**Radio flush actuator for concealed cisterns**

**Who and why**
- Our sanitary brand sells concealed cisterns through plumbers. Users who cannot reach or press the flush plate need a button that works by radio.
- The unit sits in the cistern above the water and lifts the flush valve's pull rod. It is made for us under contract, 10,000 a year.

**What it must do**
- Pull 3 N through 30 mm; survive 6.5 N at the rod if the valve jams.
- Hold the valve open for a set time, which sets a full or part flush.
- Leave the hand flush free: the rod rises 30 mm by itself.
- Obey our 868.4 MHz button.
- Run on 6 V from standard cells for a year at 20 flushes a day.

**What it fits**
- Crosspiece tongue: 16.4 wide, 10.8 high, 28 mm long. Beside it are two barbs, 11 x 3.2 mm, 32.5 mm apart, centred 5.1 mm above the tongue's underside, on faces falling back at 22 degrees.
- Rod: a 4 mm hook, 56 mm in front of the tongue's root and 4.5 mm to one side of its middle. At rest its underside is 33 mm above the tongue's.
- Room, with everything that moves: 170 wide, 100 deep, 120 mm high.
- Mass with cells: at most 900 g.

**Environment and use**
- 5 to 40 °C, condensation, chlorine from mains water and cistern blocks.
- The owner changes cells with one hand tool. A reversed cell must do no harm.

**Cost**
- 30 euros ex works, without cells.

**Maker**
- A contract manufacturer with plastics, machining, sheet-metal and electronics departments, and suppliers of castings, springs, rubber, extrusions, foam and catalogue drives.

# The design

**What the rod asks for**

The useful work is small: 3 N over 30 mm is 0.09 J. The hard part is holding the valve open for seconds on dry cells, in damp air, without blocking the hand flush.

A solenoid pulls least at the start of its stroke, so one that gives 3 N over 30 mm would be large and draw heavily on the cells. A motor with its own gears, cam and switches would suit, but needs gear tooling that 10,000 units and 30 euros do not carry. I take a standard hobby servo, the Hitec HS-322HD. It brings motor, gearing, position sensor and amplifier in one bought case, and its gear friction helps to hold a light lever.

**A lever with a long slot**

The shaft lies horizontally, 56 mm above the foot's underside. The lever reaches 53.5 mm to the rod. Its upright slot is 40.8 mm long inside, and the resting hook has 35 mm free above it, so a hand flush does not turn the servo.

From level to 35 degrees up, the slot's lowest point rises 34.3 mm. The hook starts 1.5 mm above it, which leaves 32.8 mm of lift. The lever can also sink 20 degrees to pick up a rod that hangs low.

The rod's arm is longest on the way up, at most √(53.5² + 22.6²) = 58.1 mm. The torque is 3 N x 58.1 mm = 0.174 N m. A 9 g micro servo stalls at about that value. The standard servo stalls at 0.36 N m with 6 V at its plug, and I allow half, 0.18 N m, for a flush of a few seconds. The load acts 3.5 mm beyond the servo's output boss, so the lever has no outer bearing.

The lever is moulded ABS with its spline in one piece. Acetal would wear better, but chlorine attacks it. At stall the arm beside the hub sees about 320 N mm on 65 mm³, or 5 MPa, against a yield near 40.

**Which cells, and how they lie**

A flush takes about 0.4 A for 1 s and 0.2 A for 5 s, or 1.4 A s. Twenty a day use 2.8 Ah a year. A receiver that draws 20 mA and listens 2% of the time adds 3.5 Ah. LR14 cells hold about 8 Ah, too little once part of it lies below the servo's voltage. LR20 cells hold about 17 Ah. A 6 V lantern battery is about 115 mm long and too large every way round: too deep, too high on the foot, or too wide beside the lever.

Four LR20 in one row span 151 mm with lid: too high upright, too wide flat. A square of four fits. I choose a close-packed rhombus at 35 mm pitch, which is 4.7 mm narrower and uses height that is free. The cells' middle lies about 1 mm from the foot's along the cells, so they hardly twist the tongue. They do hang behind it: 5.5 N x 20 mm over 28 mm puts about 4 N on the ledge under the tongue.

**Losses between cell and servo**

Springs 0.17, fuse 0.08, transistors 0.09, shunt 0.03, leads and plugs 0.07 and cells about 0.6 ohm make 1.04 ohm. At 0.4 A the servo gets 5.6 V. Stalled, it draws 0.7 A and gives 0.32 N m. With cells at 1.3 V it still stalls at about 0.27 N m.

Idle, the servo would take 8 mA, or 70 Ah a year. The board therefore cuts its supply between flushes. A resettable fuse that holds 1.1 A sits at the plus contact, ahead of every lead and plug.

**One housing for everything**

Battery tub, servo wall, stop arm and clip foot are one ABS moulding. At this volume a mould pays, and one piece saves joints and screws. The mould opens along the cells, with two slides for the foot. Draft is 0.6 degrees on the main walls, the tub's wall 1.5 mm and its floor 1.8 mm. The bore leaves 0.2 mm round the largest cell at the floor and widens toward the mouth. Pointed spacers guide the cells in.

The servo's ears lie on a 3 mm wall. Four screws would add parts and time, so two hooks catch its shoulder by 0.8 mm, five crush ribs take up play, and a pin enters one ear. I estimate that the hooks hold 22 N of pull, to be tested.

The stop arm meets the lever at 37.5 degrees, 18 mm from the shaft. A stall presses it with 0.36 N m / 18 mm = 20 N. The board senses the stall current there and finds its zero without a switch.

**Keeping damp and reversed cells out of trouble**

The lid is moulded ABS. Four springs push on it with up to 8 N each, 32 N in all. Two screws and two snap tabs share this load and the foam's push, which is still to be worked out. Bosses set a 1.8 mm gap, in which 3 mm die-cut foam is squeezed by 40%.

The contacts are stamped, nickel-plated steel strips, heat-staked on studs. Springs of plated music wire are soldered to the strips where the negative ends lie. Beside each positive end two ribs stand 0.8 mm proud of the strip. A cap reaches between them; a flat end stops on them and makes no contact.

**The receiver goes away from the cells**

A board in the battery box would save a case, but put the antenna among steel cans and open the board's space at each cell change. The receiver instead gets its own moulded ABS case in front of the servo. Its FR4 board lies about 39 mm from the nearest cell and is potted in polyurethane, and five cores leave through one squeezed TPU grommet.

**Leads**

Two cores come from the cells and three go to the servo. Both leads run behind the unit to sealed JST plugs, whose sockets are clipped to the box. No lead crosses the moving joint.

**Assembly and service**

1. Solder springs to strips; stake the strips into housing and lid.
2. Solder fuse and battery lead behind the box and seal them in.
3. Click in the servo, press on the lever and fit its screw.
4. Fit grommet and board in the receiver case, pot it, slide it onto its rails, clip its sockets to the box, and plug in both leads.
5. Stick the foam in the lid, put in the cells, click the lid home and drive two screws.

For new cells the owner undoes two size 10 six-lobe screws and frees two tabs. Battery and servo leads unplug separately.

**Check against the brief**

- Width: met, 154 of 170 mm with the lever at its furthest reach.
- Depth: met, about 91 of 100 mm over the battery lead's bend.
- Height: met, 109 of 120 mm with the lever on its stop. Pushed fully down by hand, the lever hangs 9 mm below the foot; the whole sweep is then 118 mm.
- Mass: met by estimate. Housing and lid at most 155, servo 43, lever 4, receiver 50 and cells 560 g make about 810 g. Contacts, springs, screws, plugs and leads add about 25 g, so the whole stays under 900 g.
- Lift: met, 33 mm against 30.
- Pull of 3 N: met for the stroke, with 0.174 N m against a stall of 0.27 N m on cells at 1.3 V. Holding it for seconds is to be tested, as 0.174 of the 0.18 N m that I allow leaves little margin.
- Jam at 6.5 N: met for the lever's arm, as 6.5 N x 52 mm on 65 mm³ is 5 MPa against about 40; its spline, servo gears, hooks, stop arm and foot to be tested.
- Hand flush: met with the lever level, 35 mm free for a rise of 30.
- Timed flush: the servo can hold its position; volumes to be tested.
- Radio at 868.4 MHz: to be tested in a closed cistern.
- A year on one set: to be tested. Below 1.3 V a cell, the servo gets less than its rated 4.8 V under load, so part of the charge may go unused. The year needs 6.3 Ah; what an LR20 gives above 1.3 V must be read from its maker's curves before release.
- Crosspiece: the channel leaves 0.1 to 0.4 mm on each side of the tongue, as its draft narrows it inward, and is at least 11 mm high for 10.8. Windows of 11.5 x 3.6 mm, 32.5 mm apart, take the barbs; to be tried on a real one.
- Reversed cell: met at all four positive ends, where the ribs keep it 0.8 mm off the strip.
- One tool: one driver fits both screws; freeing the tabs by thumb is to be tested.
- Damp, chlorine and 5 to 40 °C: to be tested. The servo has no seals; if damp harms it, a sealed one must take its place.
- Cost: not costed, which must be done against the 30 euros before moulds are ordered. The bought servo, single housing and snap fits serve it.

Two more weak spots remain. The lid will bow a little more as it creeps, which I estimate brings the foam's squeeze down to 25%; an aged lid must show whether that still seals. The socket clips must be checked against the plug maker's drawing before the mould is cut.

design.py (build123d, millimetres) builds the pieces and their assembly, and ends with product, the parts list, where each made piece names the folder of its shop programs. Its other words: bodies: what moves as one, the first standing still; joins: how the copies of a body hold; joints: a tree, each at 0 in the pose drawn; stops: copies that meet at the end of a range; cables: drawn only; order: each copy with the way it comes from, and how far; show: about six seconds of the product at work; stands: false if it is held, hung or bolted down; mounted: what a wall, door or bench holds; set: formed after fitting; part_of: the larger machine; in_place: wound, tied or threaded where it sits; carries: the load of its use; yearly: how many are made in a year; spec: the ratings, loads, sizes and flows of such a product; drives: what moves each axis; tools: tool points with their payload. Part 1 of 2:

FILE: design.py
"""Radio flush actuator for a concealed cistern: a servo lifts the flush valve's rod by a slotted lever."""
import math

from build123d import *


DRAFT = 0.6
LEAN = math.tan(math.radians(DRAFT))
PLAY = 0.2
LEAD_IN, INNER_BLEND = 0.3, 0.5
UPRIGHT = (Align.CENTER, Align.CENTER, Align.MIN)
HANGING = (Align.CENTER, Align.CENTER, Align.MAX)

# Servo: Hitec HS-322HD, standard size. Heights run along its shaft from the seat of its ears, which is x = 0.
SHAFT_Z = 56
SERVO_LENGTH, SERVO_WIDTH = 40, 20
SHAFT_FROM_END = 10
SERVO_BACK, SERVO_SHOULDER, SERVO_FACE = -26.5, 6, 10
SERVO_SEAMS = (-22.5, -2)
GEAR_COVER_WIDTH = 18.2
EAR_SPAN, EAR_THICK = 53, 2.5
EAR_PITCH, EAR_HOLE, EAR_MOUTH = (10, 48), 4.4, 2.8
OUTLET_X, OUTLET_WIDTH, OUTLET_HIGH = -22.5, 4.6, 1
SPLINE_TEETH, SPLINE_D, SPLINE_ROOT = 24, 5.8, 5.2  # Hitec 24-tooth spline
SPLINE_END = 14.2
JOURNAL_D, JOURNAL_START = 6, 4
SERVO_MID = SHAFT_FROM_END - SERVO_LENGTH / 2
SERVO_TOP = SHAFT_Z + SHAFT_FROM_END
SERVO_BOTTOM = SERVO_TOP - SERVO_LENGTH

# Lever
LEVER_BACK, LEVER_THICK = 12.5, 3.2
HUB_R, ARM_END_HALF = 6, 5.3
COLLAR_D, COLLAR_START = 9.5, 11.2
LOOP_REACH, LOOP_DROP = 53.5, 2.2
LOOP_SPAN, LOOP_BOW = 35.4, 75
LOOP_R, SLOT_R = 8, 2.7
RIM, RECESS, RECESS_START = 1.2, 0.8, 5
HORN_SCREW_D, HORN_SCREW_LENGTH = 2.6, 8
LEVER_FRONT = LEVER_BACK + LEVER_THICK
LIFT_UP, LIFT_DOWN = 37.5, 62  # up to the stop arm, and down to 2 mm before the foot

# Battery box: four IEC LR20 cells, close packed.
CELL_D, CELL_LENGTH, CAP_D, CAP_HIGH = 34.2, 61.5, 9.5, 1.5
CELL_PITCH = 35
FRONT_CELLS_Y, TOP_CELL_Z = 35.6, 79.5
ROW_STEP = CELL_PITCH * math.cos(math.radians(30))
BOX_Y, BOX_Z = FRONT_CELLS_Y + ROW_STEP / 2, TOP_CELL_Z - 0.75 * CELL_PITCH
TOP_FRONT, LOW_FRONT = Vector(-ROW_STEP / 2, 0.75 * CELL_PITCH), Vector(-ROW_STEP / 2, -0.25 * CELL_PITCH)
TOP_REAR, LOW_REAR = -LOW_FRONT, -TOP_FRONT
CELLS = (TOP_FRONT, LOW_FRONT, LOW_REAR, TOP_REAR)
WAIST_REACH = 29
BOX_END = -26
BORE_R, BOX_WALL, FLOOR = 17.3, 1.5, 1.8
FLANGE_X, FLANGE_R, MOUTH_X = 40, 20.2, 43.7
FLOOR_X = BOX_END + FLOOR
SPACER_R, SPACER_RIB, SPACER_HIGH = 2.9, 1.6, 25
SPACER_POINT, SPACER_TIP = 12, 0.5
BOSS_D, BOSS_END = 6, 34.5
PILOT_D, PILOT_DEPTH = 2.4, 9.6
SCREW_OUT = 17.1
SCREWS = [way * Vector(ROW_STEP / 2 + SCREW_OUT, -CELL_PITCH / 4) for way in (-1, 1)]
PAD_TOP, PAD_BOTTOM = 2.1, 8.8
LUG_X, LUG_R, LUG_WIDTH = 29.5, 21.3, 2
TAB_ANGLE = 119
TABS = ((TOP_FRONT, TAB_ANGLE), (LOW_REAR, TAB_ANGLE + 180))

# Lid. Heights run from its inner face.
LID_X, LID_THICK, SKIRT_R = 45.5, 2, 20.5
LID_R, SKIRT_DEPTH = 23, 5.2
FIELD_R, FIELD_HIGH = 18.5, 2
FIELD_TOP_R = (17.6, 16.3)
FIELD_SIDE, FIELD_TOP_SIDE = 12.6, 11.1
HOLLOW_R, HOLLOW_TOP_R = 16.8, 15.3
TAB_LENGTH, TAB_ROOT, TAB_TIP, TAB_SLOT = 14, 15, 8, 2.5
TAB_BLEND, TAB_CORNER = 3, 1.5
OVERTRAVEL = 0.1  # a thumb clicks each tab home, and it holds its lobe down against springs and gasket
SEAT_D, SEAT_HIGH, LID_SCREW_HEAD = 9, 0.4, 2.1
LID_SCREW_D, LID_SCREW_LENGTH = 3, 12
WASHER_D, WASHER_THICK = 8, 0.8
GASKET_R, GASKET_WIDTH, GASKET_THICK = 20.1, 3, 3

# Contacts
STRIP, CONTACT_WIDTH, CONTACT_CORNER = 0.5, 13, 3
SPRING_OD, SPRING_WIRE, SPRING_COILS, SPRING_FREE = 10.5, 0.8, 3, 13
PEG_BORE, PEG_HIGH = 6.5, 2.5
PEG_D = SPRING_OD - 2 * SPRING_WIRE - 2 * PLAY
PEG_HOLE = PEG_D + PLAY
STUD_D, STUD_PITCH, STUD_HOLE, STUD_HEAD_D, STUD_HEAD = 2, 12, 2.25, 3.7, 0.9
PLATE_LENGTH, PLATE_STUD_PITCH = 22, 16.5
BED_RIB, BED_LENGTH, BED_D = 1.2, 10, 7.5
GUARD_LENGTH, GUARD_PROUD = 8, 0.8
SIGN_AT, SIGN_LENGTH, SIGN_STROKE, SIGN_HIGH = 12.5, 5, 1, 0.3
PILOT_HOLE = 2
TAG_AT, TAG_WIDTH, TAG_LENGTH, TAG_BEND = 13.5, 4, 6, 0.5
TAG_EYE, TAG_EYE_AT = 1, 1.6
SPRING_FITTED = LID_X - FLOOR_X - STRIP - CELL_LENGTH

# The well behind the box, in which the tags, the resettable PTC and the ends of the lead are sealed
WELL_AT, WELL_ANGLE = (TOP_FRONT + TOP_REAR) / 2, -30
WELL_LENGTH, WELL_WIDTH, WELL_DEPTH, WELL_CORNER, WELL_SHIFT = 26, 13, 5.5, 4, (-5, 3)
PTC_LENGTH, PTC_WIDTH, PTC_THICK = 9, 7.4, 3
PTC_PITCH, PTC_WIRE, PTC_LEG, PTC_FOOT = 5.1, 0.5, 3, 4.5

# Sealed plugs and sockets, JST JWPF. Heights run from the socket's shoulder, which stands on a clip behind the box
POLE_PITCH, SHROUD_MARGIN, SHROUD_THICK, SHROUD_WALL, SHROUD_HIGH = 2, 2.5, 6.6, 1, 11
TAIL_STEP, TAIL_LENGTH, PLUG_DEPTH, GRIP_HIGH = 0.8, 9, 9, 7
CATCH_Z, CATCH, CATCH_WIDTH = 7, 0.6, 3
SOCKET_X, SOCKET_Z, SOCKET_Y = -31, 40, {2: 68, 3: 28}  # by poles: cells, servo
JAW_THICK, JAW_LENGTH, JAW_BEAD, JAW_NOSE = 1.2, 8, 0.25, 1.5
CORE_D, CORE_PITCH, CORE_BEND, SLACK_Z = 1.4, 1.5, 4.25, 50

# Servo wall
WALL, WALL_EDGE = 3, 14.8
TOP_Z, BOTTOM_Z = 76.5, 19.8
ARM_END, ARM_UNDER = -24.5, 70
SHELF_END, SHELF_EDGE = -16, 1.8
SHELVES = ((TOP_Z, -1), (BOTTOM_Z, 1))  # outer face, and the way inward
BRIM, RIB_HIGH = 5.5, 3.5
SHELF_THICK, RAIL_WIDTH, RAIL_HIGH = 2.4, 2, 1.2
LATCH_TOP, LATCH_BACK, PRY = 53.5, -6, 1.2
WEB, WEB_END, BRACE_Z = 2.1, -14, 68.5
TIE_LIFT, TIE_LENGTH, TIE_ANGLE = 1, 6, 22
BOW, BOW_HALF = 2, 6.5
PIN_D, PIN_LENGTH, SEAT_PLAY = 4.2, 2.4, 0.1
HOOKS_Z, HOOK_WIDTH, HOOK_THICK, HOOK_GAP, BARB = (32, 55), 8, 1.4, 1.2, 0.8
HOOK_ROOT, HOOK_HEEL, HOOK_NOSE = -5.5, 2.5, 2.4
CRUSH_WIDTH, CRUSH_CREST, CRUSH_TIGHT = 1.6, 0.8, 0.04
# Crush ribs round the servo's case: where each bears (y, z), the way to its root, its height, and where it ends
CRUSH_RIBS = (((-6, SERVO_BOTTOM), -90, 1, SHELF_END), ((6, SERVO_BOTTOM), -90, 1, SHELF_END), ((4.5, SERVO_TOP), 90, 6.8, WEB_END),
              ((SERVO_WIDTH / 2, 44), 0, 1.5, WEB_END), ((SERVO_WIDTH / 2, 63), 0, 3.5, WEB_END))
LEAD_TOP = SERVO_TOP + OUTLET_HIGH + CORE_BEND + CORE_D / 2 + SEAT_PLAY  # the servo's lead passes the wall under this height
CATCH_X = SERVO_SHOULDER + SEAT_PLAY
STOP_LENGTH, STOP_THICK, STOP_BACK = 15.5, 2.4, -3.6
STOP_KNEE, STOP_EDGE, STOP_LOW = -7.2, -9.8, 71
GUSSET_LENGTH, GUSSET_TOP, GUSSET_THICK = 28.5, 22.5, 1.8

# Foot, which clips on the cistern's crosspiece
CHANNEL, CHANNEL_TOP = 17, 13.3
FOOT_X, FOOT_HALF, FOOT_TOP, FOOT_WALL = 9.6, 24, 16.3, 1.8
FOOT_FRONT, FOOT_CORNER, FOOT_BACK = 2.5, 8.6, 33
SKIRT_Z, TAB_Z = 4, 0.8
WINDOW_Z, WINDOW_HIGH, WINDOW_WIDTH = 7.3, 3.6, 11.5
LEDGE_WIDTH, LEDGE_THICK, SLIT_TOP, POST = 6.8, 1.9, 3.5, 2.4
SPIGOT_Y, SPIGOT_Z, SPIGOT_END, SPIGOT_D, SPIGOT_BORE = 26, 11.5, 53, 10, 7.2
FIN_START, FIN_LENGTH, FIN_THICK, FIN_Z = 15.7, 7.5, 1.2, 11
BACK_WALL = 2.3
KEEL_Z = 24.2
CHANNEL_LEFT, CHANNEL_RIGHT = FOOT_X - CHANNEL / 2, FOOT_X + CHANNEL / 2
FOOT_LEFT, FOOT_RIGHT = FOOT_X - FOOT_HALF, FOOT_X + FOOT_HALF

# Receiver. Heights run from its back toward the lever's tip.
CASE_LEFT, CASE_RIGHT, CASE_BACK, CASE_DEPTH = -32.4, 3.7, -14.1, 16.3
CASE_WALL = 1.2
CASE_FLOOR = 1.4
NOTCH_Z, NOTCH_DEPTH = 65.3, 10.6
RESIN_BELOW_RIM = 0.3
RUNNER_ENDS, RUNNER_LENGTH, RUNNER_THICK = (-WALL - PLAY, LATCH_BACK - 2 * PLAY), 9, 1.6  # upper and lower
BOARD_WIDTH, BOARD_LENGTH, BOARD_THICK, BOARD_CORNER = 25, 53, 1.6, 1
BOARD_X, BOARD_LIFT = -18, 6.4
BOARD_Z = (TOP_Z + BOTTOM_Z) / 2
BOARD_HOLES, BOARD_HOLE = ((-9.5, 23.5), (9.5, -10)), 2.2
BOARD_RESTS, POST_D = ((-9.5, -10), (3, 22)), 3.2
PADS_AT, PAD_PITCH, PAD_HOLE = (10.4, 16), 2.5, 1
PADS = [(PADS_AT[0], PADS_AT[1] + (2 - k) * PAD_PITCH) for k in range(5)]  # two for the cells' cores, then three for the servo's
GROMMET_SEAT, GROMMET_HIGH, GROMMET_CORNER, GROMMET_SQUEEZE, GROMMET_LEDGE = (4.5, 14.5), 3, 1.5, 0.3, 1
LAMP_AT, LAMP_HIGH, LAMP_PROUD, LAMP_PITCH = (6.6, 11.3), 5.2, 1.2, 2.54
LAMP_LIFT = CASE_DEPTH - RESIN_BELOW_RIM + LAMP_PROUD - LAMP_HIGH - BOARD_LIFT - BOARD_THICK
BEARING_RIB_X, NOSE, NOSE_WIDTH, NOSE_TOP = -20, 1.3, 3.5, 51
# Packages with their solder lands: length, width, height
PACKAGES = {"R1206": (4.1, 1.8, 0.9), "R0603": (2.5, 1, 0.6), "C0603": (2.5, 1, 0.8), "C0402": (1.6, 0.7, 0.6), "L0402": (1.6, 0.7, 0.5),
            "C7343": (8.4, 4.4, 2), "SOT23": (3.4, 3, 1.2), "SO14": (7, 8.7, 1.9), "QFN20": (4.8, 4.8, 1), "X3225": (3.7, 3, 0.9)}
# The board's parts: package, place and turn
BOARD_PARTS = {
    "Q1": ("SOT23", 3.4, 22.5, 0), "C1": ("C7343", -7, 13, 0),
    "U1": ("SOT23", -9, 7.8, 180), "C2": ("C0603", -9.3, 4.6, 0), "C3": ("C0603", -5.6, 7.8, -90),
    "Q2": ("SOT23", -2.6, 17.15, 0), "R1": ("R0603", -1.4, 13.2, 90), "Q3": ("SOT23", -1.6, 9, 90), "R2": ("R0603", -3.2, 5.4, 180),
    "R3": ("R1206", 7.4, 18, -90), "R4": ("R0603", 9.8, 8, 0), "R5": ("R0603", 2.9, 13.2, 90), "R6": ("R0603", 1, 13.2, 90),
    "R7": ("R0603", 2.2, 10.4, 0), "R8": ("R0603", 5.2, 7.9, 0), "U2": ("SO14", 3.6, 3.2, -90), "C4": ("C0603", 10.2, 5.2, -90),
    "U3": ("QFN20", -1, -6.5, 90), "C5": ("C0402", 4.6, -7.4, -90), "C6": ("C0402", 3.2, -7.4, -90), "Y1": ("X3225", -6.6, -5.4, 90),
    "L1": ("L0402", -1.25, -10.3, 0), "L2": ("L0402", 1.2, -10.3, 0), "C7": ("C0402", -3.7, -10.3, 0), "C8": ("C0402", 1.2, -11.8, 0),
    "C9": ("C0402", 4, -11.8, 0),
}


def across(x, y=0, z=0):
    """The plane square to the cells at x: its own x is the product's y."""
    return Plane((x, y, z), x_dir=(0, 1, 0), z_dir=(1, 0, 0))


def box_plane(x):
    return across(x, BOX_Y, BOX_Z)


def level(z):
    return Plane.XY.offset(z)


def frontal(y):
    return Plane.XZ.offset(-y)


def outer_r(x):
    return BORE_R + BOX_WALL + (x - FLOOR_X) * LEAN


def outline(*corners):
    """A polygon through the corners, given either way round."""
    points = [Vector(corner) for corner in corners]
    turning = sum(a.cross(b).Z for a, b in zip(points, points[1:] + points[:1]))
    with BuildSketch() as sketch:
        Polygon(*(points if turning > 0 else points[::-1]), align=None)
    return sketch.face()


def span(u0, u1, v0, v1):
    """A rectangle by its edges."""
    return outline((u0, v0), (u1, v0), (u1, v1), (u0, v1))


def rounded(width, length, corner):
    with BuildSketch() as sketch:
        RectangleRounded(width, length, corner)
    return sketch.face()


def lobes(radius, side=None):
    """The outline round the four cells. Its upright sides are waisted, or flat at that distance from the cells' axes."""
    radii = radius if isinstance(radius, tuple) else (radius,) * 4
    with BuildSketch() as sketch:
        with BuildLine():
            leave, arrive = [], []
            for k, (a, b) in enumerate(zip(CELLS, CELLS[1:] + CELLS[:1])):
                along = (b - a).normalized()
                out = along.rotate(Axis.Z, -90)
                ra, rb = radii[k], radii[(k + 1) % 4]
                if side and k % 2 == 0:
                    p = a + out * side + along * math.sqrt(ra**2 - side**2)
                    q = b + out * side - along * math.sqrt(rb**2 - side**2)
                    Line(p, q)
                else:
                    waist = WAIST_REACH - (ra + rb) / 2
                    run = CELL_PITCH / 2 + (ra - rb) * WAIST_REACH / CELL_PITCH
                    hub = a + along * run + out * math.sqrt((ra + waist) ** 2 - run**2)
                    p, q = hub + (a - hub).normalized() * waist, hub + (b - hub).normalized() * waist
                    ThreePointArc(p, hub - out * waist, q)
                leave.append(p)
                arrive.append(q)
            for k, cell in enumerate(CELLS):
                crown = (leave[k] - arrive[k - 1]).normalized().rotate(Axis.Z, -90)
                ThreePointArc(arrive[k - 1], cell + crown * radii[k], leave[k])
        make_face()
    return sketch.face()


def flange(radius):
    return lobes(radius, side=radius)


def spline():
    """The section of the servo's toothed shaft."""
    step = 360 / SPLINE_TEETH
    flanks = ((SPLINE_ROOT, -0.42), (SPLINE_D, -0.14), (SPLINE_D, 0.14), (SPLINE_ROOT, 0.42))
    return outline(*[Vector(d / 2, 0).rotate(Axis.Z, (k + part) * step) for k in range(SPLINE_TEETH) for d, part in flanks])


def stud_places(a, b):
    return [(a + b) / 2 + (b - a).normalized() * (way * STUD_PITCH / 2) for way in (-1, 1)]


def stud(staked, grip=STRIP):
    """A stud that holds a contact or the board: as moulded, or with its head staked over."""
    with BuildPart() as part:
        if staked:
            Cylinder(STUD_D / 2, grip, align=UPRIGHT)
            with Locations((0, 0, grip)):
                Cylinder(STUD_HEAD_D / 2, STUD_HEAD, align=UPRIGHT)
        else:
            high = grip + STUD_HEAD * (STUD_HEAD_D / STUD_D) ** 2
            Cone(STUD_D / 2 + high * LEAN / 2, STUD_D / 2 - high * LEAN / 2, high, align=UPRIGHT)
    return part.part


def peg():
    """The hollow peg that locates a contact and guides its spring, with play."""
    with BuildPart() as part:
        Cylinder(PEG_D / 2, PEG_HIGH, align=UPRIGHT)
        chamfer(part.edges().sort_by(Axis.Z)[-1], 0.4)
        Cone(PEG_BORE / 2, PEG_BORE / 2 + 0.05, PEG_HIGH, align=UPRIGHT, mode=Mode.SUBTRACT)
    return part.part


def guards(high):
    """Two ribs beside a plus contact. A cell's cap reaches between them; the flat end of a reversed cell stops on them, clear of the strip."""
    with BuildPart() as ribs:
        with BuildSketch():
            with GridLocations(0, CONTACT_WIDTH + 2 * PLAY + BED_RIB, 1, 2):
                Rectangle(GUARD_LENGTH, BED_RIB)
        extrude(amount=high, taper=1)
    return ribs.part


def spacer_section(reach, rib):
    with BuildSketch() as sketch:
        with PolarLocations(reach / 2, 3):
            Rectangle(reach, rib)
    return sketch.face()


def spacer():
    """A three-winged spacer between three cells. Its long point lifts a sagging cell into its place."""
    less = SPACER_HIGH * LEAN
    rows = ((0, SPACER_R, SPACER_RIB), (SPACER_HIGH, SPACER_R - less, SPACER_RIB - 2 * less), (SPACER_HIGH + SPACER_POINT, SPACER_TIP, SPACER_RIB / 2))
    with BuildPart() as part:
        loft([level(z) * spacer_section(reach, rib) for z, reach, rib in rows], ruled=True)
    return part.part


def socket_width(poles):
    return (poles - 1) * POLE_PITCH + 2 * SHROUD_MARGIN


def socket_clip(poles):
    """Two beaded jaws and a bed behind the box, which hold a socket by its tail."""
    half, depth = socket_width(poles) / 2 - TAIL_STEP, SHROUD_THICK / 2 - TAIL_STEP
    outer = SOCKET_X - depth
    rows = ((BOX_END, 0), (outer, 0), (outer - JAW_BEAD, JAW_BEAD), (outer - 2 * JAW_BEAD, JAW_BEAD), (outer - JAW_NOSE, -LEAD_IN))
    with BuildPart() as clip:
        for way in (-1, 1):
            sections = []
            for x, bead in rows:
                d = (outer - x) * LEAN
                sections.append(across(x, SOCKET_Y[poles], SOCKET_Z) * span(way * (half + d - bead), way * (half + JAW_THICK - d), d - JAW_LENGTH, -(BOX_END - x) * LEAN))
            loft(sections, ruled=True)
        with BuildSketch(across(BOX_END, SOCKET_Y[poles], SOCKET_Z - JAW_LENGTH / 2)):
            Rectangle(BED_RIB, JAW_LENGTH - 1)
        extrude(amount=SOCKET_X + depth - BOX_END, taper=1)
    return clip.part


def box_bore():
    """The room for the cells, with a lead-in at its mouth."""
    with BuildPart() as bore:
        rows = ((FLOOR_X, 0), (MOUTH_X - LEAD_IN, 0), (MOUTH_X, LEAD_IN))
        loft([box_plane(x) * lobes(outer_r(x) - BOX_WALL + more) for x, more in rows], ruled=True)
        fillet(bore.faces().sort_by(Axis.X)[0].edges(), INNER_BLEND)
    return bore.part


def lug(cell, angle, reach=None):
    """The wedge behind which a tab of the lid snaps; with reach, all that lies over it instead."""
    sections = []
    for x, top in ((LUG_X, LUG_R), (FLANGE_X, FLANGE_R + 0.1)):
        half = LUG_WIDTH / 2 + (x - LUG_X) * LEAN
        low, high = (top - 0.4, reach) if reach else (outer_r(x) - 0.7, top)
        sections.append(box_plane(x) * Location(cell, angle) * span(low, high, -half, half))
    with BuildPart() as wedge:
        loft(sections)
    return wedge.part


def pad_section(x, cell_z):
    """Section of a flat pad that joins the servo wall to the battery box."""
    grow = (x + WALL) * LEAN
    face, top, bottom = WALL_EDGE + max(x, 0) * LEAN, cell_z - PAD_TOP + grow, cell_z - PAD_BOTTOM - grow
    return across(x) * outline((face, bottom), (WALL_EDGE + 4.6, bottom + 1.8), (WALL_EDGE + 2.6, top), (face, top))


def tag_places():
    """The plus contact and the end contact: each lies under an upper cell and points at the other."""
    return [Location(TOP_FRONT, WELL_ANGLE), Location(TOP_REAR, WELL_ANGLE + 180)]


def web(a, b, end=WEB_END):
    """A drafted web behind the servo wall, between two points (y, z)."""
    a, b = Vector(a), Vector(b)
    along = (b - a).normalized()
    side = along.rotate(Axis.Z, 90)
    sections = []
    for x in (-WALL, end):
        less = (-WALL - x) * LEAN
        p, q, half = a + along * less, b - along * less, side * (WEB / 2 - less)
        sections.append(across(x) * outline(p - half, q - half, q + half, p + half))
    with BuildPart() as rib:
        loft(sections)
    return rib.part


def spine_web(top):
    """The upright web behind the servo wall. It bows round the lower lobe, to leave the mould's steel thick."""
    middle, spine = TOP_CELL_Z - CELL_PITCH - 0.5, WALL_EDGE - WEB / 2
    sections = []
    for x in (-WALL, WEB_END):
        less = (-WALL - x) * LEAN
        path = ((spine, FOOT_TOP - 1), (spine, middle - BOW_HALF), (spine - BOW, middle - 2), (spine - BOW, middle + 2), (spine, middle + BOW_HALF), (spine, top - less))
        half = WEB / 2 - less
        sections.append(across(x) * outline(*[(y + half, z) for y, z in path], *[(y - half, z) for y, z in reversed(path)]))
    with BuildPart() as rib:
        loft(sections)
    return rib.part


def wall_webs():
    """The webs that carry the receiver's shelves and tie the servo wall to foot and box, in line with its pads."""
    spine, post, deck = WALL_EDGE - WEB / 2, FOOT_CORNER + WEB / 2, FOOT_TOP - 1
    bed, sole = SERVO_BOTTOM - PLAY - WEB / 2, BOTTOM_Z + WEB / 2
    front = CASE_BACK + RAIL_WIDTH + RUNNER_THICK + 3 * PLAY
    upper, lower = [Vector(spine - PLAY, cell_z - PAD_BOTTOM + TIE_LIFT) for cell_z in (TOP_CELL_Z, TOP_CELL_Z - CELL_PITCH)]
    ties = [web(root, root + Vector(TIE_LENGTH, 0).rotate(Axis.Z, TIE_ANGLE)) for root in (upper, lower)]
    posts = [spine_web(upper.Y + 0.5), web((post, deck), (post, bed))]
    brace = web((SHELF_EDGE - WEB, TOP_Z - SHELF_THICK / 2 - PLAY), (spine, BRACE_Z))
    girder = (((front, bed), (spine, bed)), ((0, sole), (spine, sole)), ((front + WEB / 2 + 0.1, sole), (front + WEB / 2 + 0.1, bed)))
    return [*ties, *posts, brace, *[web(a, b, SHELF_END) for a, b in girder]]


def battery_box(staked):
    """The four-lobed tub of the housing, with flange, screw bosses, lugs, pads, webs and the seats of the contacts."""
    with BuildPart() as box:
        loft([box_plane(x) * lobes(outer_r(x)) for x in (BOX_END, FLANGE_X)])
        fillet(box.faces().sort_by(Axis.X)[0].edges(), 0.6)
        rows = ((FLANGE_X, 0), (MOUTH_X - LEAD_IN, 0), (MOUTH_X, LEAD_IN))
        loft([box_plane(x) * flange(FLANGE_R - (x - FLANGE_X) * LEAN - less) for x, less in rows], ruled=True)
        for at in SCREWS:
            inward = -math.copysign(1, at.X)
            with BuildSketch(box_plane(FLANGE_X)):
                with Locations(at + Vector(inward * 2.5, 0)):
                    SlotOverall(BOSS_D + 5, BOSS_D)
            extrude(amount=BOSS_END - FLANGE_X, taper=DRAFT)
        with Locations(box_plane(MOUTH_X)), Locations(*SCREWS):
            Cylinder(BOSS_D / 2 - 0.1, LID_X - MOUTH_X, align=UPRIGHT)
        for cell_z in (TOP_CELL_Z, TOP_CELL_Z - CELL_PITCH):
            loft([pad_section(x, cell_z) for x in (-WALL, 0, FLANGE_X)], ruled=True)
        # The wall's brim runs on as a rib to the far end.
        rows = [(x, WALL_EDGE + 2.5 * d, TOP_Z - RIB_HIGH + d, TOP_Z + 0.6 - d) for x, d in ((BOX_END + 0.6, 0.3), (-WALL, 0))]
        loft([across(x) * outline((face + 0.8, low), (WALL_EDGE + 3.6, low + 0.4), (WALL_EDGE + 3, high), (face, high)) for x, face, low, high in rows])
        for cell, angle in TABS:
            add(lug(cell, angle))
        # The foot's back wall carries the lower front lobe, and runs on as a keel to the flange.
        under = TOP_CELL_Z - CELL_PITCH - BORE_R - 0.4
        extrude(level(FOOT_TOP - 1) * back_wall(FOOT_LEFT, FOOT_RIGHT), under - FOOT_TOP + 2)
        loft([across(x) * span(back_inner_y(x), back_y(x), z, under + 1) for x, z in ((BOX_END + 1, under - 1), (FOOT_LEFT, FOOT_TOP - 0.5))])
        loft([across(x) * span(back_inner_y(x), back_y(x), KEEL_Z + (x - FOOT_RIGHT) * LEAN, under + 1) for x in (FOOT_RIGHT, FLANGE_X)])
        # A toe under the lower shelf stands on the foot's front wall
        extrude(level(FOOT_TOP - 1) * outline((-WALL, front_y(-WALL) + 0.5), (LATCH_BACK, front_y(LATCH_BACK) + 0.2), (LATCH_BACK, FOOT_CORNER - 1.5), (-WALL, FOOT_CORNER - 1.4)), SERVO_BOTTOM - FOOT_TOP)
        for rib in wall_webs():
            add(rib)
        add(box_bore(), mode=Mode.SUBTRACT)
        with Locations(box_plane(LID_X)), Locations(*SCREWS):
            Cone(PILOT_D / 2 - 0.05, PILOT_D / 2 + 0.05, PILOT_DEPTH, align=HANGING, mode=Mode.SUBTRACT)
            Cone(PILOT_D / 2, PILOT_D / 2 + 0.5, 0.5, align=HANGING, mode=Mode.SUBTRACT)
        with Locations(box_plane(FLOOR_X)):
            with Locations(*[Location((corner + LOW_FRONT + TOP_REAR) / 3, turn) for corner, turn in ((TOP_FRONT, 0), (LOW_REAR, 180))]):
                add(spacer())
        # Contacts: pegs, guards, studs, two slots for the tags and a well in which the lead is sealed
        spring_peg, plus_guards, contact_stud = peg(), guards(STRIP + GUARD_PROUD), stud(staked)
        with Locations(box_plane(FLOOR_X)):
            with Locations(LOW_FRONT, TOP_REAR):
                add(spring_peg)
            with Locations(Location(TOP_FRONT, WELL_ANGLE), Location(LOW_REAR, WELL_ANGLE)):
                add(plus_guards)
            with Locations(*stud_places(LOW_FRONT, LOW_REAR)):
                add(contact_stud)
            with Locations(*tag_places()), GridLocations(PLATE_STUD_PITCH, 0, 2, 1):
                add(contact_stud)
        # A raised plus or minus on the floor tells which end of each cell goes in first
        with BuildSketch(box_plane(FLOOR_X)):
            for cell, turns in ((TOP_FRONT, (0, 90)), (LOW_FRONT, (0,)), (LOW_REAR, (0, 90)), (TOP_REAR, (0,))):
                with Locations(cell + Vector(0, math.copysign(SIGN_AT, cell.Y)).rotate(Axis.Z, WELL_ANGLE)):
                    for turn in turns:
                        Rectangle(SIGN_LENGTH, SIGN_STROKE, rotation=turn)
        extrude(amount=SIGN_HIGH)
        extrude(well_plane(BOX_END) * rounded(WELL_LENGTH + 2 * BOX_WALL, WELL_WIDTH + 2 * BOX_WALL, WELL_CORNER + BOX_WALL), -WELL_DEPTH, taper=1)
        add(well(), mode=Mode.SUBTRACT)
        for poles in SOCKET_Y:
            add(socket_clip(poles))
        for place in tag_places():
            extrude(box_plane(FLOOR_X) * place * span(TAG_AT - STRIP - TAG_BEND, TAG_AT + PLAY, -TAG_WIDTH / 2 - PLAY, TAG_WIDTH / 2 + PLAY), -FLOOR, mode=Mode.SUBTRACT)
    return box.part


def well_plane(x):
    return box_plane(x) * Location(WELL_AT, WELL_ANGLE) * Location(WELL_SHIFT)


def well():
    with BuildPart() as room:
        extrude(well_plane(BOX_END) * rounded(WELL_LENGTH, WELL_WIDTH, WELL_CORNER), -WELL_DEPTH, taper=-1)
    return room.part


def back_y(x):
    return FOOT_BACK + (x - FOOT_X) * LEAN


def back_inner_y(x):
    return FOOT_BACK - BACK_WALL - (x - FOOT_X) * LEAN


def back_wall(x0, x1):
    """Plan of the foot's back wall, which thickens toward the spigot."""
    return outline((x0, back_inner_y(x0)), (x1, back_inner_y(x1)), (x1, back_y(x1)), (x0, back_y(x0)))


def front_y(x):
    return FOOT_FRONT + max(abs(x - FOOT_X) - CHANNEL / 2, 0) * (FOOT_CORNER - FOOT_FRONT) / (FOOT_HALF - CHANNEL / 2)


def side_x(y):
    """The channel's side under the servo wall, which opens out toward the front."""
    return CHANNEL_LEFT + (y - WALL_EDGE) * LEAN


def foot_plan():
    return outline(*[(x, front_y(x)) for x in (FOOT_LEFT, CHANNEL_LEFT, CHANNEL_RIGHT, FOOT_RIGHT)], *[(x, back_y(x)) for x in (FOOT_RIGHT, FOOT_LEFT)])


def foot_chambers():
    """A chamber on each side of the channel, open below."""
    near, far, back = CHANNEL / 2 + FOOT_WALL, FOOT_HALF - FOOT_WALL, FOOT_BACK - FOOT_WALL
    with BuildPart() as chambers:
        for way in (-1, 1):
            a, b = FOOT_X + way * near, FOOT_X + way * far
            extrude(level(SKIRT_Z) * outline((a, front_y(a) + FOOT_WALL), (b, front_y(b) + FOOT_WALL), (b, back), (a, back)), FOOT_TOP - 2 - SKIRT_Z, taper=DRAFT)
    return chambers.part


def channel(start):
    """The way for the crosspiece through the foot, over the ledge."""
    with BuildPart() as way:
        rows = [(y, (WALL_EDGE - y) * LEAN) for y in (start, FOOT_BACK - FOOT_WALL)]
        loft([frontal(y) * span(CHANNEL_LEFT - d, CHANNEL_RIGHT + d, LEDGE_THICK - d, CHANNEL_TOP + d) for y, d in rows])
    return way.part


def spigot_bore():
    with BuildPart() as bore:
        with BuildSketch(across(SPIGOT_END, SPIGOT_Y, SPIGOT_Z)):
            Circle(SPIGOT_BORE / 2)
        extrude(amount=FOOT_RIGHT - FOOT_WALL - 0.2 - SPIGOT_END, taper=DRAFT)
    return bore.part


def foot():
    """The housing's clip foot with its channel, ledge, windowed tabs and spigot."""
    with BuildPart() as clip:
        extrude(level(SKIRT_Z) * foot_plan(), BOTTOM_Z - SKIRT_Z)
        split(bisect_by=Plane((FOOT_X, WALL_EDGE, FOOT_TOP), z_dir=(-LEAN, -LEAN, 1)), keep=Keep.BOTTOM)
        edge = front_y(-WALL) + 0.5
        extrude(level(FOOT_TOP - 1) * outline((-WALL, edge), ((edge - WALL_EDGE) * LEAN, edge), (0, WALL_EDGE - GUSSET_THICK), (0, WALL_EDGE), (-WALL, WALL_EDGE)), BOTTOM_Z - FOOT_TOP + 1)
        for a, b in ((FOOT_LEFT, CHANNEL_LEFT), (CHANNEL_RIGHT, FOOT_RIGHT)):
            with BuildPart() as tab:
                extrude(level(TAB_Z) * outline((a, front_y(a)), (b, front_y(b)), (b, front_y(b) + FOOT_WALL), (a, front_y(a) + FOOT_WALL)), SKIRT_Z - TAB_Z)
                corners = tab.faces().sort_by(Axis.Z)[0].edges().filter_by(Axis.Y)
                fillet([edge for edge in corners if abs(edge.center().X - CHANNEL_LEFT) > 1], 1.8)
        # The channel's side stops short of the ledge, which hangs between two posts.
        outer, end = CHANNEL_LEFT - FOOT_WALL, FOOT_BACK - 0.4
        for y0, y1, z in ((FOOT_FRONT, end, SLIT_TOP), (FOOT_FRONT, FOOT_FRONT + POST, 0), (FOOT_BACK - POST, end, 0)):
            extrude(level(z) * outline((outer, max(y0, front_y(outer))), (CHANNEL_LEFT, y0), (CHANNEL_LEFT + 1, y0), (CHANNEL_LEFT + 1, y1), (outer, y1)), SKIRT_Z - z)
        extrude(outline((CHANNEL_LEFT + LEDGE_WIDTH, FOOT_FRONT), (CHANNEL_LEFT + LEDGE_WIDTH + 1.5, end), (side_x(end), end), (side_x(FOOT_FRONT + 1), FOOT_FRONT + 1), (CHANNEL_LEFT, FOOT_FRONT)), LEDGE_THICK + 0.4)
        add(channel(0), mode=Mode.SUBTRACT)
        add(foot_chambers(), mode=Mode.SUBTRACT)
        for way in (-1, 1):
            a, b = sorted(FOOT_X + way * (CHANNEL / 2 + FOOT_WALL + 0.2 + u) for u in (0, WINDOW_WIDTH))
            extrude(frontal(0) * span(a, b, WINDOW_Z - WINDOW_HIGH / 2, WINDOW_Z + WINDOW_HIGH / 2), -FOOT_CORNER - FOOT_WALL, mode=Mode.SUBTRACT)
        # Gusset between the deck and the servo wall
        loft([across(x) * span(WALL_EDGE - GUSSET_THICK + x * LEAN, WALL_EDGE + x * LEAN, FOOT_TOP - 1, top) for x, top in ((0, GUSSET_TOP), (GUSSET_LENGTH, FOOT_TOP))])
        # Spigot with its fin. Its bore opens into the foot
        with BuildSketch(across(FOOT_RIGHT, SPIGOT_Y, SPIGOT_Z)):
            Circle(SPIGOT_D / 2)
        extrude(amount=SPIGOT_END - FOOT_RIGHT, taper=DRAFT)
        fillet(clip.faces().sort_by(Axis.X)[-1].edges(), 0.5)
        root = SPIGOT_Y - SPIGOT_D / 2 + 0.6
        loft([across(FOOT_RIGHT + x) * span(y, root, FIN_Z - FIN_THICK / 2 + x * LEAN, FIN_Z + FIN_THICK / 2 - x * LEAN) for x, y in ((0, FIN_START), (FIN_LENGTH, root - 0.2))])
        add(spigot_bore(), mode=Mode.SUBTRACT)
    return clip.part


def hook_faces(x):
    """Across a hook at x: its inner and outer face, and the far side of the gap in which it bends."""
    inner = SERVO_WIDTH / 2 + SEAT_PLAY + (SERVO_SHOULDER - x) * LEAN
    return inner, inner + HOOK_THICK, WALL_EDGE - WEB + x * LEAN


def hook_section(x, z, y0, y1):
    half = HOOK_WIDTH / 2 - abs(x + WALL) * LEAN
    return across(x) * span(y0, y1, z - half, z + half)


def hook(z):
    """A hook that catches the servo's shoulder. It rises from a heel on the web behind the wall, to be long enough to bend."""
    barb, outer = SERVO_WIDTH / 2 - BARB, hook_faces(CATCH_X)[1]
    nose = ((CATCH_X, barb, outer), (CATCH_X + 0.5, barb + 0.05, outer - 0.05), (CATCH_X + HOOK_NOSE, SERVO_WIDTH / 2 + LEAD_IN, outer - LEAD_IN))
    with BuildPart() as part:
        loft([hook_section(x, z, hook_faces(x)[0], WALL_EDGE - WEB / 2) for x in (HOOK_ROOT - HOOK_HEEL, -WALL)])
        loft([hook_section(x, z, *hook_faces(x)[1:]) for x in (HOOK_ROOT, -WALL)], mode=Mode.SUBTRACT)
        loft([hook_section(x, z, *hook_faces(x)[:2]) for x in (-WALL, CATCH_X)])
        loft([hook_section(x, z, y0, y1) for x, y0, y1 in nose], ruled=True)
    return part.part


def crush_rib(at, turn, high, end):
    """A rib with a lead-in and a narrow crest without draft. Five hold the servo's case without play, and keep it from tipping under the lever's load."""
    sections = []
    for x, back in ((-LEAD_IN, LEAD_IN), (-WALL, 0), (end, 0)):
        less = max(-WALL - x, 0) * LEAN
        side = ((back - CRUSH_TIGHT, CRUSH_CREST / 2 - less), (back + 0.5, CRUSH_WIDTH / 2 - less), (high, CRUSH_WIDTH / 2 - less))
        sections.append(across(x) * Location(at, turn) * outline(*side, *[(u, -v) for u, v in reversed(side)]))
    with BuildPart() as rib:
        loft(sections, ruled=True)
    return rib.part


def stop_section(x, ridge, eave):
    """Section of the arm that stops the lever: a flat top and a flap that slopes down toward the lever's tip."""
    d = x * LEAN
    return across(x) * outline((STOP_BACK - d, TOP_Z - STOP_THICK + d), (STOP_BACK - d, TOP_Z - d), (ridge, TOP_Z - d), (eave, STOP_LOW + 0.3 + d),
                               (STOP_EDGE - d, STOP_LOW + d), (STOP_KNEE - d, TOP_Z - STOP_THICK + d))


def shelf_section(x, edge, way, less):
    """Section of a shelf behind the servo wall, with the rail on which the receiver slides."""
    d = (-WALL - x) * LEAN + less
    front = CASE_BACK + PLAY
    corners = ((front + d, d), (SHELF_EDGE - d, d), (SHELF_EDGE - d, SHELF_THICK - d), (front + RAIL_WIDTH - d, SHELF_THICK - d),
               (front + RAIL_WIDTH - d, SHELF_THICK + RAIL_HIGH - d), (front + d, SHELF_THICK + RAIL_HIGH - d))
    return across(x) * outline(*[(y, edge + way * depth) for y, depth in corners])


def servo_wall():
    """The housing's wall with the servo's window, pin, hooks and crush ribs, the stop arm, and the receiver's shelves and latch."""
    side, top, bottom = SERVO_WIDTH / 2 + PLAY, SERVO_TOP + PLAY, SERVO_BOTTOM - PLAY
    front, notch = CASE_BACK + PLAY, EAR_PITCH[0] / 2 + PIN_D / 2 + 0.3
    with BuildPart() as wall:
        with BuildSketch(across(-WALL)):
            add(outline((ARM_END, ARM_UNDER), (-notch, ARM_UNDER), (-notch, top), (side, top), (side, bottom), (front + RAIL_WIDTH, bottom), (front + RAIL_WIDTH, LATCH_TOP),
                        (front, LATCH_TOP), (front, BOTTOM_Z), (WALL_EDGE, BOTTOM_Z), (WALL_EDGE, TOP_Z), (ARM_END, TOP_Z)))
            with Locations((0, top)):
                RectangleRounded(OUTLET_WIDTH + 2 * PLAY, 2 * (LEAD_TOP - top), 1, mode=Mode.SUBTRACT)
            with Locations(*[(side, z) for z in HOOKS_Z]):
                RectangleRounded(2 * (hook_faces(-WALL)[2] - side), HOOK_WIDTH + 2 * HOOK_GAP, HOOK_GAP - PLAY, mode=Mode.SUBTRACT)
        extrude(amount=WALL)
        loft([across(x) * span(-side - d, side + d, bottom - d, top + d) for x, d in ((-LEAD_IN, 0), (0, LEAD_IN))], mode=Mode.SUBTRACT)
        extrude(across(-WALL) * span(front + RAIL_WIDTH, -SERVO_WIDTH / 2 - SEAT_PLAY, bottom, bottom + 3), WALL / 2)
        # A pin behind the stop arm enters the upper ear and holds the servo against its side ribs
        with Locations(across(0, -EAR_PITCH[0] / 2, SHAFT_Z + SERVO_MID + EAR_PITCH[1] / 2)):
            Cylinder(PIN_D / 2, PIN_LENGTH, align=UPRIGHT)
        chamfer(wall.faces().sort_by(Axis.X)[-1].edges(), LEAD_IN)
        loft([stop_section(*row) for row in ((0, -9.6, -12.9), (9, -8.4, -11.2), (STOP_LENGTH, -7.7, -10.7))], ruled=True)
        for edge, way in SHELVES:
            loft([shelf_section(x, edge, way, less) for x, less in ((-WALL, 0), (SHELF_END + LEAD_IN, 0), (SHELF_END, LEAD_IN))], ruled=True)
        extrude(across(-WALL) * span(SHELF_EDGE - 0.5, WALL_EDGE + 1.5, TOP_Z - SHELF_THICK, TOP_Z), WALL - BRIM)
        # A lintel behind the wall bridges the lead's notch and carries the stop arm
        extrude(across(-WALL) * span(-notch - 1, notch, LEAD_TOP, TOP_Z - 1), WALL - BRIM)
        # The lower rail rises to a leaf, behind which the receiver's nose clicks; a blade in its bevel frees it
        loft([across(x) * span(front + d, front + RAIL_WIDTH - d, BOTTOM_Z + SHELF_THICK, LATCH_TOP - d) for x, d in ((-WALL, 0), (LATCH_BACK, (-WALL - LATCH_BACK) * LEAN))])
        extrude(level(NOSE_TOP + PLAY) * outline((0, front), (0, front + PRY), (-2 * PRY, front)), LATCH_TOP - NOSE_TOP, mode=Mode.SUBTRACT)
        for z in HOOKS_Z:
            add(hook(z))
        for rib in CRUSH_RIBS:
            add(crush_rib(*rib))
    return wall.part


def make_housing(staked=True):
    with BuildPart() as housing:
        add(battery_box(staked))
        add(servo_wall())
        add(foot())
    return housing.part


def lid_slot(cell, angle):
    """The slot through a tab and the lid's rim, in which the box's lug catches."""
    with BuildPart() as slot:
        ends = ((LUG_X - LID_X - OVERTRAVEL, TAB_SLOT / 2), (LID_THICK + 1, TAB_SLOT / 2 + 0.2))
        loft([level(z) * Location(cell, angle) * span(FLANGE_R, LID_R + 1, -half, half) for z, half in ends])
    return slot.part


def lid_tab(cell, angle):
    """A tapered snap tab with round corners, blended into the skirt."""
    root, tip = -SKIRT_DEPTH, -SKIRT_DEPTH - TAB_LENGTH
    with BuildPart() as tab:
        with BuildSketch(Plane.XZ):
            add(outline((SKIRT_R, root), (SKIRT_R + 0.15, tip + 1), (SKIRT_R + 0.6, tip), (LID_R - 1.2, tip), (LID_R, root)))
        revolve(axis=Axis.Z)
        with BuildSketch(Plane.YZ) as shape:
            add(outline((-TAB_ROOT / 2, root), (-TAB_TIP / 2, tip), (TAB_TIP / 2, tip), (TAB_ROOT / 2, root)))
            add(span(-TAB_ROOT, TAB_ROOT, root, 0))
            fillet(shape.vertices().group_by(Axis.Y)[1].sort_by(Axis.X)[1:3], TAB_BLEND)
            fillet(shape.vertices().group_by(Axis.Y)[0], TAB_CORNER)
        extrude(amount=LID_R + 1, mode=Mode.INTERSECT)
    return Location(cell, angle) * tab.part


def lid_room():
    """The inside of the lid's skirt and of its raised field."""
    with BuildPart() as room:
        loft([level(z) * flange(SKIRT_R - (z + SKIRT_DEPTH) * LEAN) for z in (-SKIRT_DEPTH, 0)])
        loft([lobes(HOLLOW_R), level(FIELD_HIGH) * lobes(HOLLOW_TOP_R)])
    return room.part


def field(radius, side, corner):
    """The lid's raised field, cut back flat beside each screw."""
    with BuildSketch() as sketch:
        add(lobes(radius, side))
        fillet(sketch.edges().filter_by(GeomType.LINE).vertices(), corner)
    return sketch.face()


def make_lid(staked=True):
    upper, lower = FIELD_TOP_R
    with BuildPart() as lid:
        loft([level(z) * flange(LID_R - (z + SKIRT_DEPTH) * LEAN) for z in (-SKIRT_DEPTH, LID_THICK)])
        fillet(lid.faces().sort_by(Axis.Z)[-1].edges(), 1)
        loft([level(LID_THICK) * field(FIELD_R, FIELD_SIDE, 1.5), level(LID_THICK + FIELD_HIGH) * field((upper, lower, lower, upper), FIELD_TOP_SIDE, 2)])
        fillet(lid.faces().sort_by(Axis.Z)[-1].edges(), 0.6)
        fillet(lid.faces().filter_by(Plane.XY).sort_by(Axis.Z)[-2].inner_wires()[0].edges(), 1)
        with Locations(level(LID_THICK)), Locations(*SCREWS):
            Cone(SEAT_D / 2 - 0.1, WASHER_D / 2, SEAT_HIGH, align=UPRIGHT)
        add(lid_room(), mode=Mode.SUBTRACT)
        for cell, angle in TABS:
            add(lid_tab(cell, angle))
            add(lid_slot(cell, angle), mode=Mode.SUBTRACT)
        with Locations(level(LID_THICK + SEAT_HIGH)), Locations(*SCREWS):
            Hole(LID_SCREW_D / 2 + PLAY)
        # Beds, studs, pegs and guards for two bridge contacts
        places = stud_places(TOP_FRONT, LOW_FRONT) + stud_places(LOW_REAR, TOP_REAR)
        seat = FIELD_HIGH - STRIP
        with Locations(level(STRIP)):
            for cells, bed, bore in (((TOP_FRONT, LOW_REAR), SPRING_OD - SPRING_WIRE, PEG_BORE), ((LOW_FRONT, TOP_REAR), BED_D, BED_D - 2 * BED_RIB)):
                with Locations(*cells):
                    Cone(bed / 2, bed / 2 + 0.05, seat, align=UPRIGHT)
                    Cone(bore / 2, bore / 2 - 0.05, seat, align=UPRIGHT, mode=Mode.SUBTRACT)
            with Locations(*places):
                Cone(STUD_D / 2, STUD_D / 2 + 0.05, seat, align=UPRIGHT)
        with BuildSketch(level(STRIP)):
            with Locations(*places):
                Rectangle(BED_LENGTH, BED_RIB)
        extrude(amount=seat, taper=-1)
        spring_peg, bridge_stud = peg(), stud(staked)
        with Locations(*[Location(at + Vector(0, 0, STRIP), (180, 0, 0)) for at in (TOP_FRONT, LOW_REAR)]):
            add(spring_peg)
        with Locations(*[Location(at + Vector(0, 0, STRIP), (180, 0, 0)) for at in places]):
            add(bridge_stud)
        with Locations(*[Location(at + Vector(0, 0, FIELD_HIGH), (180, 0, 90)) for at in (LOW_FRONT, TOP_REAR)]):
            add(guards(FIELD_HIGH + GUARD_PROUD))
    return lid.part


def make_gasket():  # soft closed-cell EPDM foam (ASTM D1056 2A1), drawn free in the middle of its gap: squeezed by 40% at the screws and 25% where the lid bows most
    with BuildPart() as gasket:
        with BuildSketch():
            add(lobes(GASKET_R))
            add(lobes(GASKET_R - GASKET_WIDTH), mode=Mode.SUBTRACT)
        extrude(amount=GASKET_THICK)
    return gasket.part


def loop(radius):
    """The lever's loop at that distance from the line of its slot: straight toward the hub, bowed away from it."""
    ends = [Vector(-LOOP_REACH, -LOOP_DROP + way * LOOP_SPAN / 2) for way in (1, -1)]
    hub = Vector(-LOOP_REACH + math.sqrt(LOOP_BOW**2 - (LOOP_SPAN / 2) ** 2), -LOOP_DROP)
    near = [end + Vector(radius, 0) for end in ends]
    far = [end + (end - hub).normalized() * radius for end in ends]
    with BuildSketch() as sketch:
        with BuildLine():
            Line(near[1], near[0])
            ThreePointArc(near[0], ends[0] + Vector(0, radius), far[0])
            ThreePointArc(far[0], hub - Vector(LOOP_BOW + radius, 0), far[1])
            ThreePointArc(far[1], ends[1] - Vector(0, radius), near[1])
        make_face()
    return sketch.face()


def lever_outline(inset=0):
    """The whole lever, or with an inset the recess inside its rim."""
    joint = LOOP_R - LOOP_REACH
    half = lambda x: HUB_R + (ARM_END_HALF - HUB_R) * x / joint - inset
    start, end = -RECESS_START if inset else 0, joint - RIM - 1
    with BuildSketch() as sketch:
        add(loop(LOOP_R - inset))
        add(outline((end, -half(end)), (start, -half(start)), (start, half(start)), (end, half(end))))
        fillet([v for v in sketch.vertices() if abs(v.X - joint + inset) < 0.01 and abs(v.Y) < HUB_R], 0.8 + inset)
        if not inset:
            Circle(HUB_R)
        add(loop(SLOT_R + inset), mode=Mode.SUBTRACT)
    return sketch.face()


def make_lever():
    with BuildPart() as lever:
        extrude(level(LEVER_BACK + LEVER_THICK / 2) * lever_outline(), LEVER_THICK / 2, both=True)
        fillet([edge for face in lever.faces().filter_by(Plane.XY) for edge in face.edges()], 0.25)
        extrude(level(LEVER_FRONT) * lever_outline(RIM), -RECESS, mode=Mode.SUBTRACT)
        fillet(lever.faces().filter_by(Plane.XY).sort_by(Axis.Z)[1].edges(), 0.4)
        # The back is flat, with a splined collar
        with Locations(level(COLLAR_START)):
            Cylinder(COLLAR_D / 2, LEVER_BACK - COLLAR_START, align=UPRIGHT)
        extrude(level(COLLAR_START) * spline(), SPLINE_END - COLLAR_START, mode=Mode.SUBTRACT)
        with Locations(level(COLLAR_START)):
            Cone(SPLINE_D / 2 + 0.3, SPLINE_ROOT / 2 - 0.1, 0.7, align=UPRIGHT, mode=Mode.SUBTRACT)
        with Locations(level(LEVER_FRONT)):
            Hole(HORN_SCREW_D / 2 + 0.1)
    return lever.part

def make_servo_case():
    low = SHAFT_FROM_END - SERVO_LENGTH
    with BuildPart() as case:
        with BuildSketch(level(SERVO_BACK)):
            with Locations((0, SERVO_MID)):
                RectangleRounded(SERVO_WIDTH, SERVO_LENGTH, 1)
        extrude(amount=SERVO_SHOULDER - SERVO_BACK)
        fillet(case.faces().sort_by(Axis.Z)[0].edges(), 0.6)
        for z in SERVO_SEAMS:
            with BuildSketch(level(z)):
                with Locations((0, SERVO_MID)):
                    Rectangle(SERVO_WIDTH + 1, SERVO_LENGTH + 1)
                    RectangleRounded(SERVO_WIDTH - 0.4, SERVO_LENGTH - 0.4, 0.8, mode=Mode.SUBTRACT)
            extrude(amount=0.2, mode=Mode.SUBTRACT)
        with BuildSketch():
            with Locations((0, SERVO_MID)):
                RectangleRounded(SERVO_WIDTH, EAR_SPAN, 3)
                with GridLocations(*EAR_PITCH, 2, 2):
                    Circle(EAR_HOLE / 2, mode=Mode.SUBTRACT)
                with GridLocations(EAR_PITCH[0], EAR_SPAN, 2, 2):
                    Rectangle(EAR_MOUTH, EAR_HOLE, mode=Mode.SUBTRACT)
        extrude(amount=EAR_THICK)
        for root, way in ((SHAFT_FROM_END, 1), (low, -1)):
            extrude(Plane.YZ * outline((root, EAR_THICK), (root + way * 5.5, EAR_THICK), (root, EAR_THICK + 1.8)), 0.6, both=True)
        # Gear cover: a plateau with a bevelled end and the label's recess, and a round boss over the output gear
        cover = GEAR_COVER_WIDTH / 2
        loft([level(SERVO_SHOULDER) * span(-cover, cover, low + 0.5, 0), level(SERVO_FACE) * span(0.3 - cover, cover - 0.3, low + 2.5, 0)])
        with Locations(level(SERVO_SHOULDER)):
            Cone(cover, cover - 0.3, SERVO_FACE - SERVO_SHOULDER - 2.5, align=UPRIGHT)
        with Locations(level(SERVO_FACE - 2.5)):
            Cone(cover - 0.8, cover - 2.5, 2.5, align=UPRIGHT)
        with Locations(level(SERVO_FACE)):
            Cone(5.5, 5, 0.6, align=UPRIGHT)
        extrude(level(SERVO_FACE) * span(0.8 - cover, cover - 0.8, low + 3.5, low + 16.5), -0.2, mode=Mode.SUBTRACT)
        with Locations(level(JOURNAL_START)):
            Cylinder(JOURNAL_D / 2 + 0.03, SERVO_FACE, align=UPRIGHT, mode=Mode.SUBTRACT)
        # Outlet of the lead, and the heads of four case screws
        with Locations((0, SHAFT_FROM_END, OUTLET_X)):
            Box(OUTLET_WIDTH, 2 * OUTLET_HIGH, 3)
        with Locations((0, SERVO_MID, SERVO_BACK)), GridLocations(SERVO_WIDTH - 5, SERVO_LENGTH - 5, 2, 2):
            Cylinder(1.8, 1.5, align=UPRIGHT, mode=Mode.SUBTRACT)
            Cylinder(1.6, 1.5, align=UPRIGHT)
            for turn in (0, 90):
                Box(2, 0.5, 0.8, rotation=(0, 0, turn), align=UPRIGHT, mode=Mode.SUBTRACT)
    return case.part


def make_servo_output():
    with BuildPart() as shaft:
        with Locations(level(JOURNAL_START + 0.05)):
            Cylinder(JOURNAL_D / 2, COLLAR_START - 0.3 - JOURNAL_START - 0.05, align=UPRIGHT)
        extrude(level(COLLAR_START - 0.3) * spline(), SPLINE_END - COLLAR_START + 0.3)
        with Locations(level(SPLINE_END)):
            Hole(HORN_SCREW_D / 2, HORN_SCREW_LENGTH)
    return shaft.part


def make_lever_screw():
    with BuildPart() as screw:
        Cylinder(2.7, 0.5, align=UPRIGHT)
        Cylinder(2.4, 1.7, align=UPRIGHT)
        fillet(screw.edges().sort_by(Axis.Z)[-1], 0.7)
        Cylinder(HORN_SCREW_D / 2, HORN_SCREW_LENGTH, align=HANGING)
        with Locations((0, 0, 1.7)):
            for turn in (0, 90):
                Box(2.6, 0.6, 1.1, rotation=(0, 0, turn), align=HANGING, mode=Mode.SUBTRACT)
    return screw.part


def make_lid_screw():
    with BuildPart() as screw:
        Cylinder(LID_SCREW_D, LID_SCREW_HEAD, align=UPRIGHT)
        fillet(screw.edges().sort_by(Axis.Z)[-1], 1)
        Cylinder(LID_SCREW_D / 2, LID_SCREW_LENGTH, align=HANGING)
        chamfer(screw.edges().sort_by(Axis.Z)[0], 0.4)
        with BuildSketch(level(LID_SCREW_HEAD)):  # six-lobe recess, ISO 10664 size 10, flared at its mouth
            Circle(1.65)
            with PolarLocations(1.85, 6):
                Circle(0.6, mode=Mode.SUBTRACT)
        extrude(amount=-1.3, taper=10, mode=Mode.SUBTRACT)
    return screw.part


def make_washer():
    with BuildPart() as washer:
        Cylinder(WASHER_D / 2, WASHER_THICK, align=UPRIGHT)
        Hole(LID_SCREW_D / 2 + 0.1)
    return washer.part


def make_cell():  # IEC LR20, negative end at z = 0
    with BuildPart() as cell:
        Cylinder(CELL_D / 2, CELL_LENGTH - CAP_HIGH, align=UPRIGHT)
        fillet(cell.edges().filter_by(GeomType.CIRCLE), 1)
        Cylinder(CAP_D / 2, CELL_LENGTH, align=UPRIGHT)
    return cell.part


def make_bridge_contact():  # the spring's end is at the origin
    with BuildPart() as contact:
        with BuildSketch():
            with Locations((CELL_PITCH / 2, 0)):
                RectangleRounded(CELL_PITCH + CONTACT_WIDTH, CONTACT_WIDTH, CONTACT_CORNER)
                with GridLocations(STUD_PITCH, 0, 2, 1):
                    Circle(STUD_HOLE / 2, mode=Mode.SUBTRACT)
            Circle(PEG_HOLE / 2, mode=Mode.SUBTRACT)
        extrude(amount=STRIP)
    return contact.part


def tagged_contact(hole):
    knee = TAG_AT - STRIP - TAG_BEND
    with BuildPart() as contact:
        with BuildSketch(Plane.XZ) as profile:
            add(outline((0, 0), (TAG_AT - STRIP, 0), (TAG_AT - STRIP, -TAG_LENGTH), (TAG_AT, -TAG_LENGTH), (TAG_AT, STRIP), (0, STRIP)))
            corners = profile.vertices()
            fillet(corners.sort_by_distance((knee, 0, 0))[0], TAG_BEND)
            fillet(profile.vertices().sort_by_distance((TAG_AT, STRIP, 0))[0], TAG_BEND + STRIP)
        extrude(amount=TAG_WIDTH / 2, both=True)
        with BuildSketch() as pad:
            RectangleRounded(PLATE_LENGTH, CONTACT_WIDTH, CONTACT_CORNER)
            add(span(0, knee, -TAG_WIDTH / 2, TAG_WIDTH / 2))
            fillet([v for v in pad.vertices() if abs(v.X - PLATE_LENGTH / 2) < 0.01 and abs(v.Y) < TAG_WIDTH / 2 + 0.01], STRIP)
        extrude(amount=STRIP)
        Hole(hole / 2)
        with GridLocations(PLATE_STUD_PITCH, 0, 2, 1):
            Hole(STUD_HOLE / 2)
        with Locations(Plane.YZ.offset(TAG_AT)), Locations((0, TAG_EYE_AT - TAG_LENGTH)):
            Hole(TAG_EYE / 2, STRIP)
    return contact.part


def make_plus_contact():  # the first cell's cap bears on it
    return tagged_contact(PILOT_HOLE)


def make_end_contact():  # it lies round a peg and carries the last cell's spring
    return tagged_contact(PEG_HOLE)


def make_contact_spring():  # its end coil is soldered all round to its contact
    with BuildPart() as spring:
        Cylinder(SPRING_OD / 2, SPRING_FITTED, align=UPRIGHT)
        Hole(SPRING_OD / 2 - SPRING_WIRE)
    return spring.part


def make_current_limiter():  # radial PTC fuse; one leg is bent to lie across the plus contact's tag, the other takes the red core
    with BuildPart() as ptc:
        with Locations((-PTC_LEG - PTC_LENGTH / 2, PTC_PITCH / 2)):
            Box(PTC_LENGTH, PTC_WIDTH, PTC_THICK)
        fillet(ptc.edges().filter_by(Axis.Z), 1)
        with BuildLine() as leg:
            FilletPolyline((-PTC_LEG, 0), (0, 0), (0, -PTC_FOOT), radius=PTC_WIRE)
        with BuildSketch(Plane.YZ.offset(-PTC_LEG)):
            Circle(PTC_WIRE / 2)
        sweep(path=leg.wire())
        with BuildSketch(Plane.YZ.offset(-PTC_LEG)), Locations((PTC_PITCH, 0)):
            Circle(PTC_WIRE / 2)
        extrude(amount=PTC_LEG)
    return ptc.part


# The PTC lies on the well's floor.
PTC_PLACE = box_plane(BOX_END) * tag_places()[0] * Location((TAG_AT - STRIP - PTC_WIRE / 2 - 0.02, TAG_WIDTH / 2, -PTC_THICK / 2))


def make_lead_seal():
    tag, ptc = make_end_contact(), make_current_limiter()
    with BuildPart() as seal:
        add(well())
        for place in tag_places():
            add(box_plane(FLOOR_X) * place * tag, mode=Mode.SUBTRACT)
        add(PTC_PLACE * ptc, mode=Mode.SUBTRACT)
    return seal.part


CASE_PLANE = frontal(CASE_BACK)
# The board's parts face the case's open side; its leads leave at the bottom, and its antenna lies at the top.
BOARD_PLANE = Plane((BOARD_X, CASE_BACK - BOARD_LIFT, BOARD_Z), x_dir=(-1, 0, 0), z_dir=(0, -1, 0))


def on_board(at):
    """A place on the board, in the case's own plane."""
    return BOARD_X - at[0], BOARD_Z - at[1]


def grommet_section(z, more):
    """The outline of the grommet's seat, grown by so much a side."""
    width, length = GROMMET_SEAT
    return level(z) * rounded(width + 2 * more, length + 2 * more, GROMMET_CORNER + more)
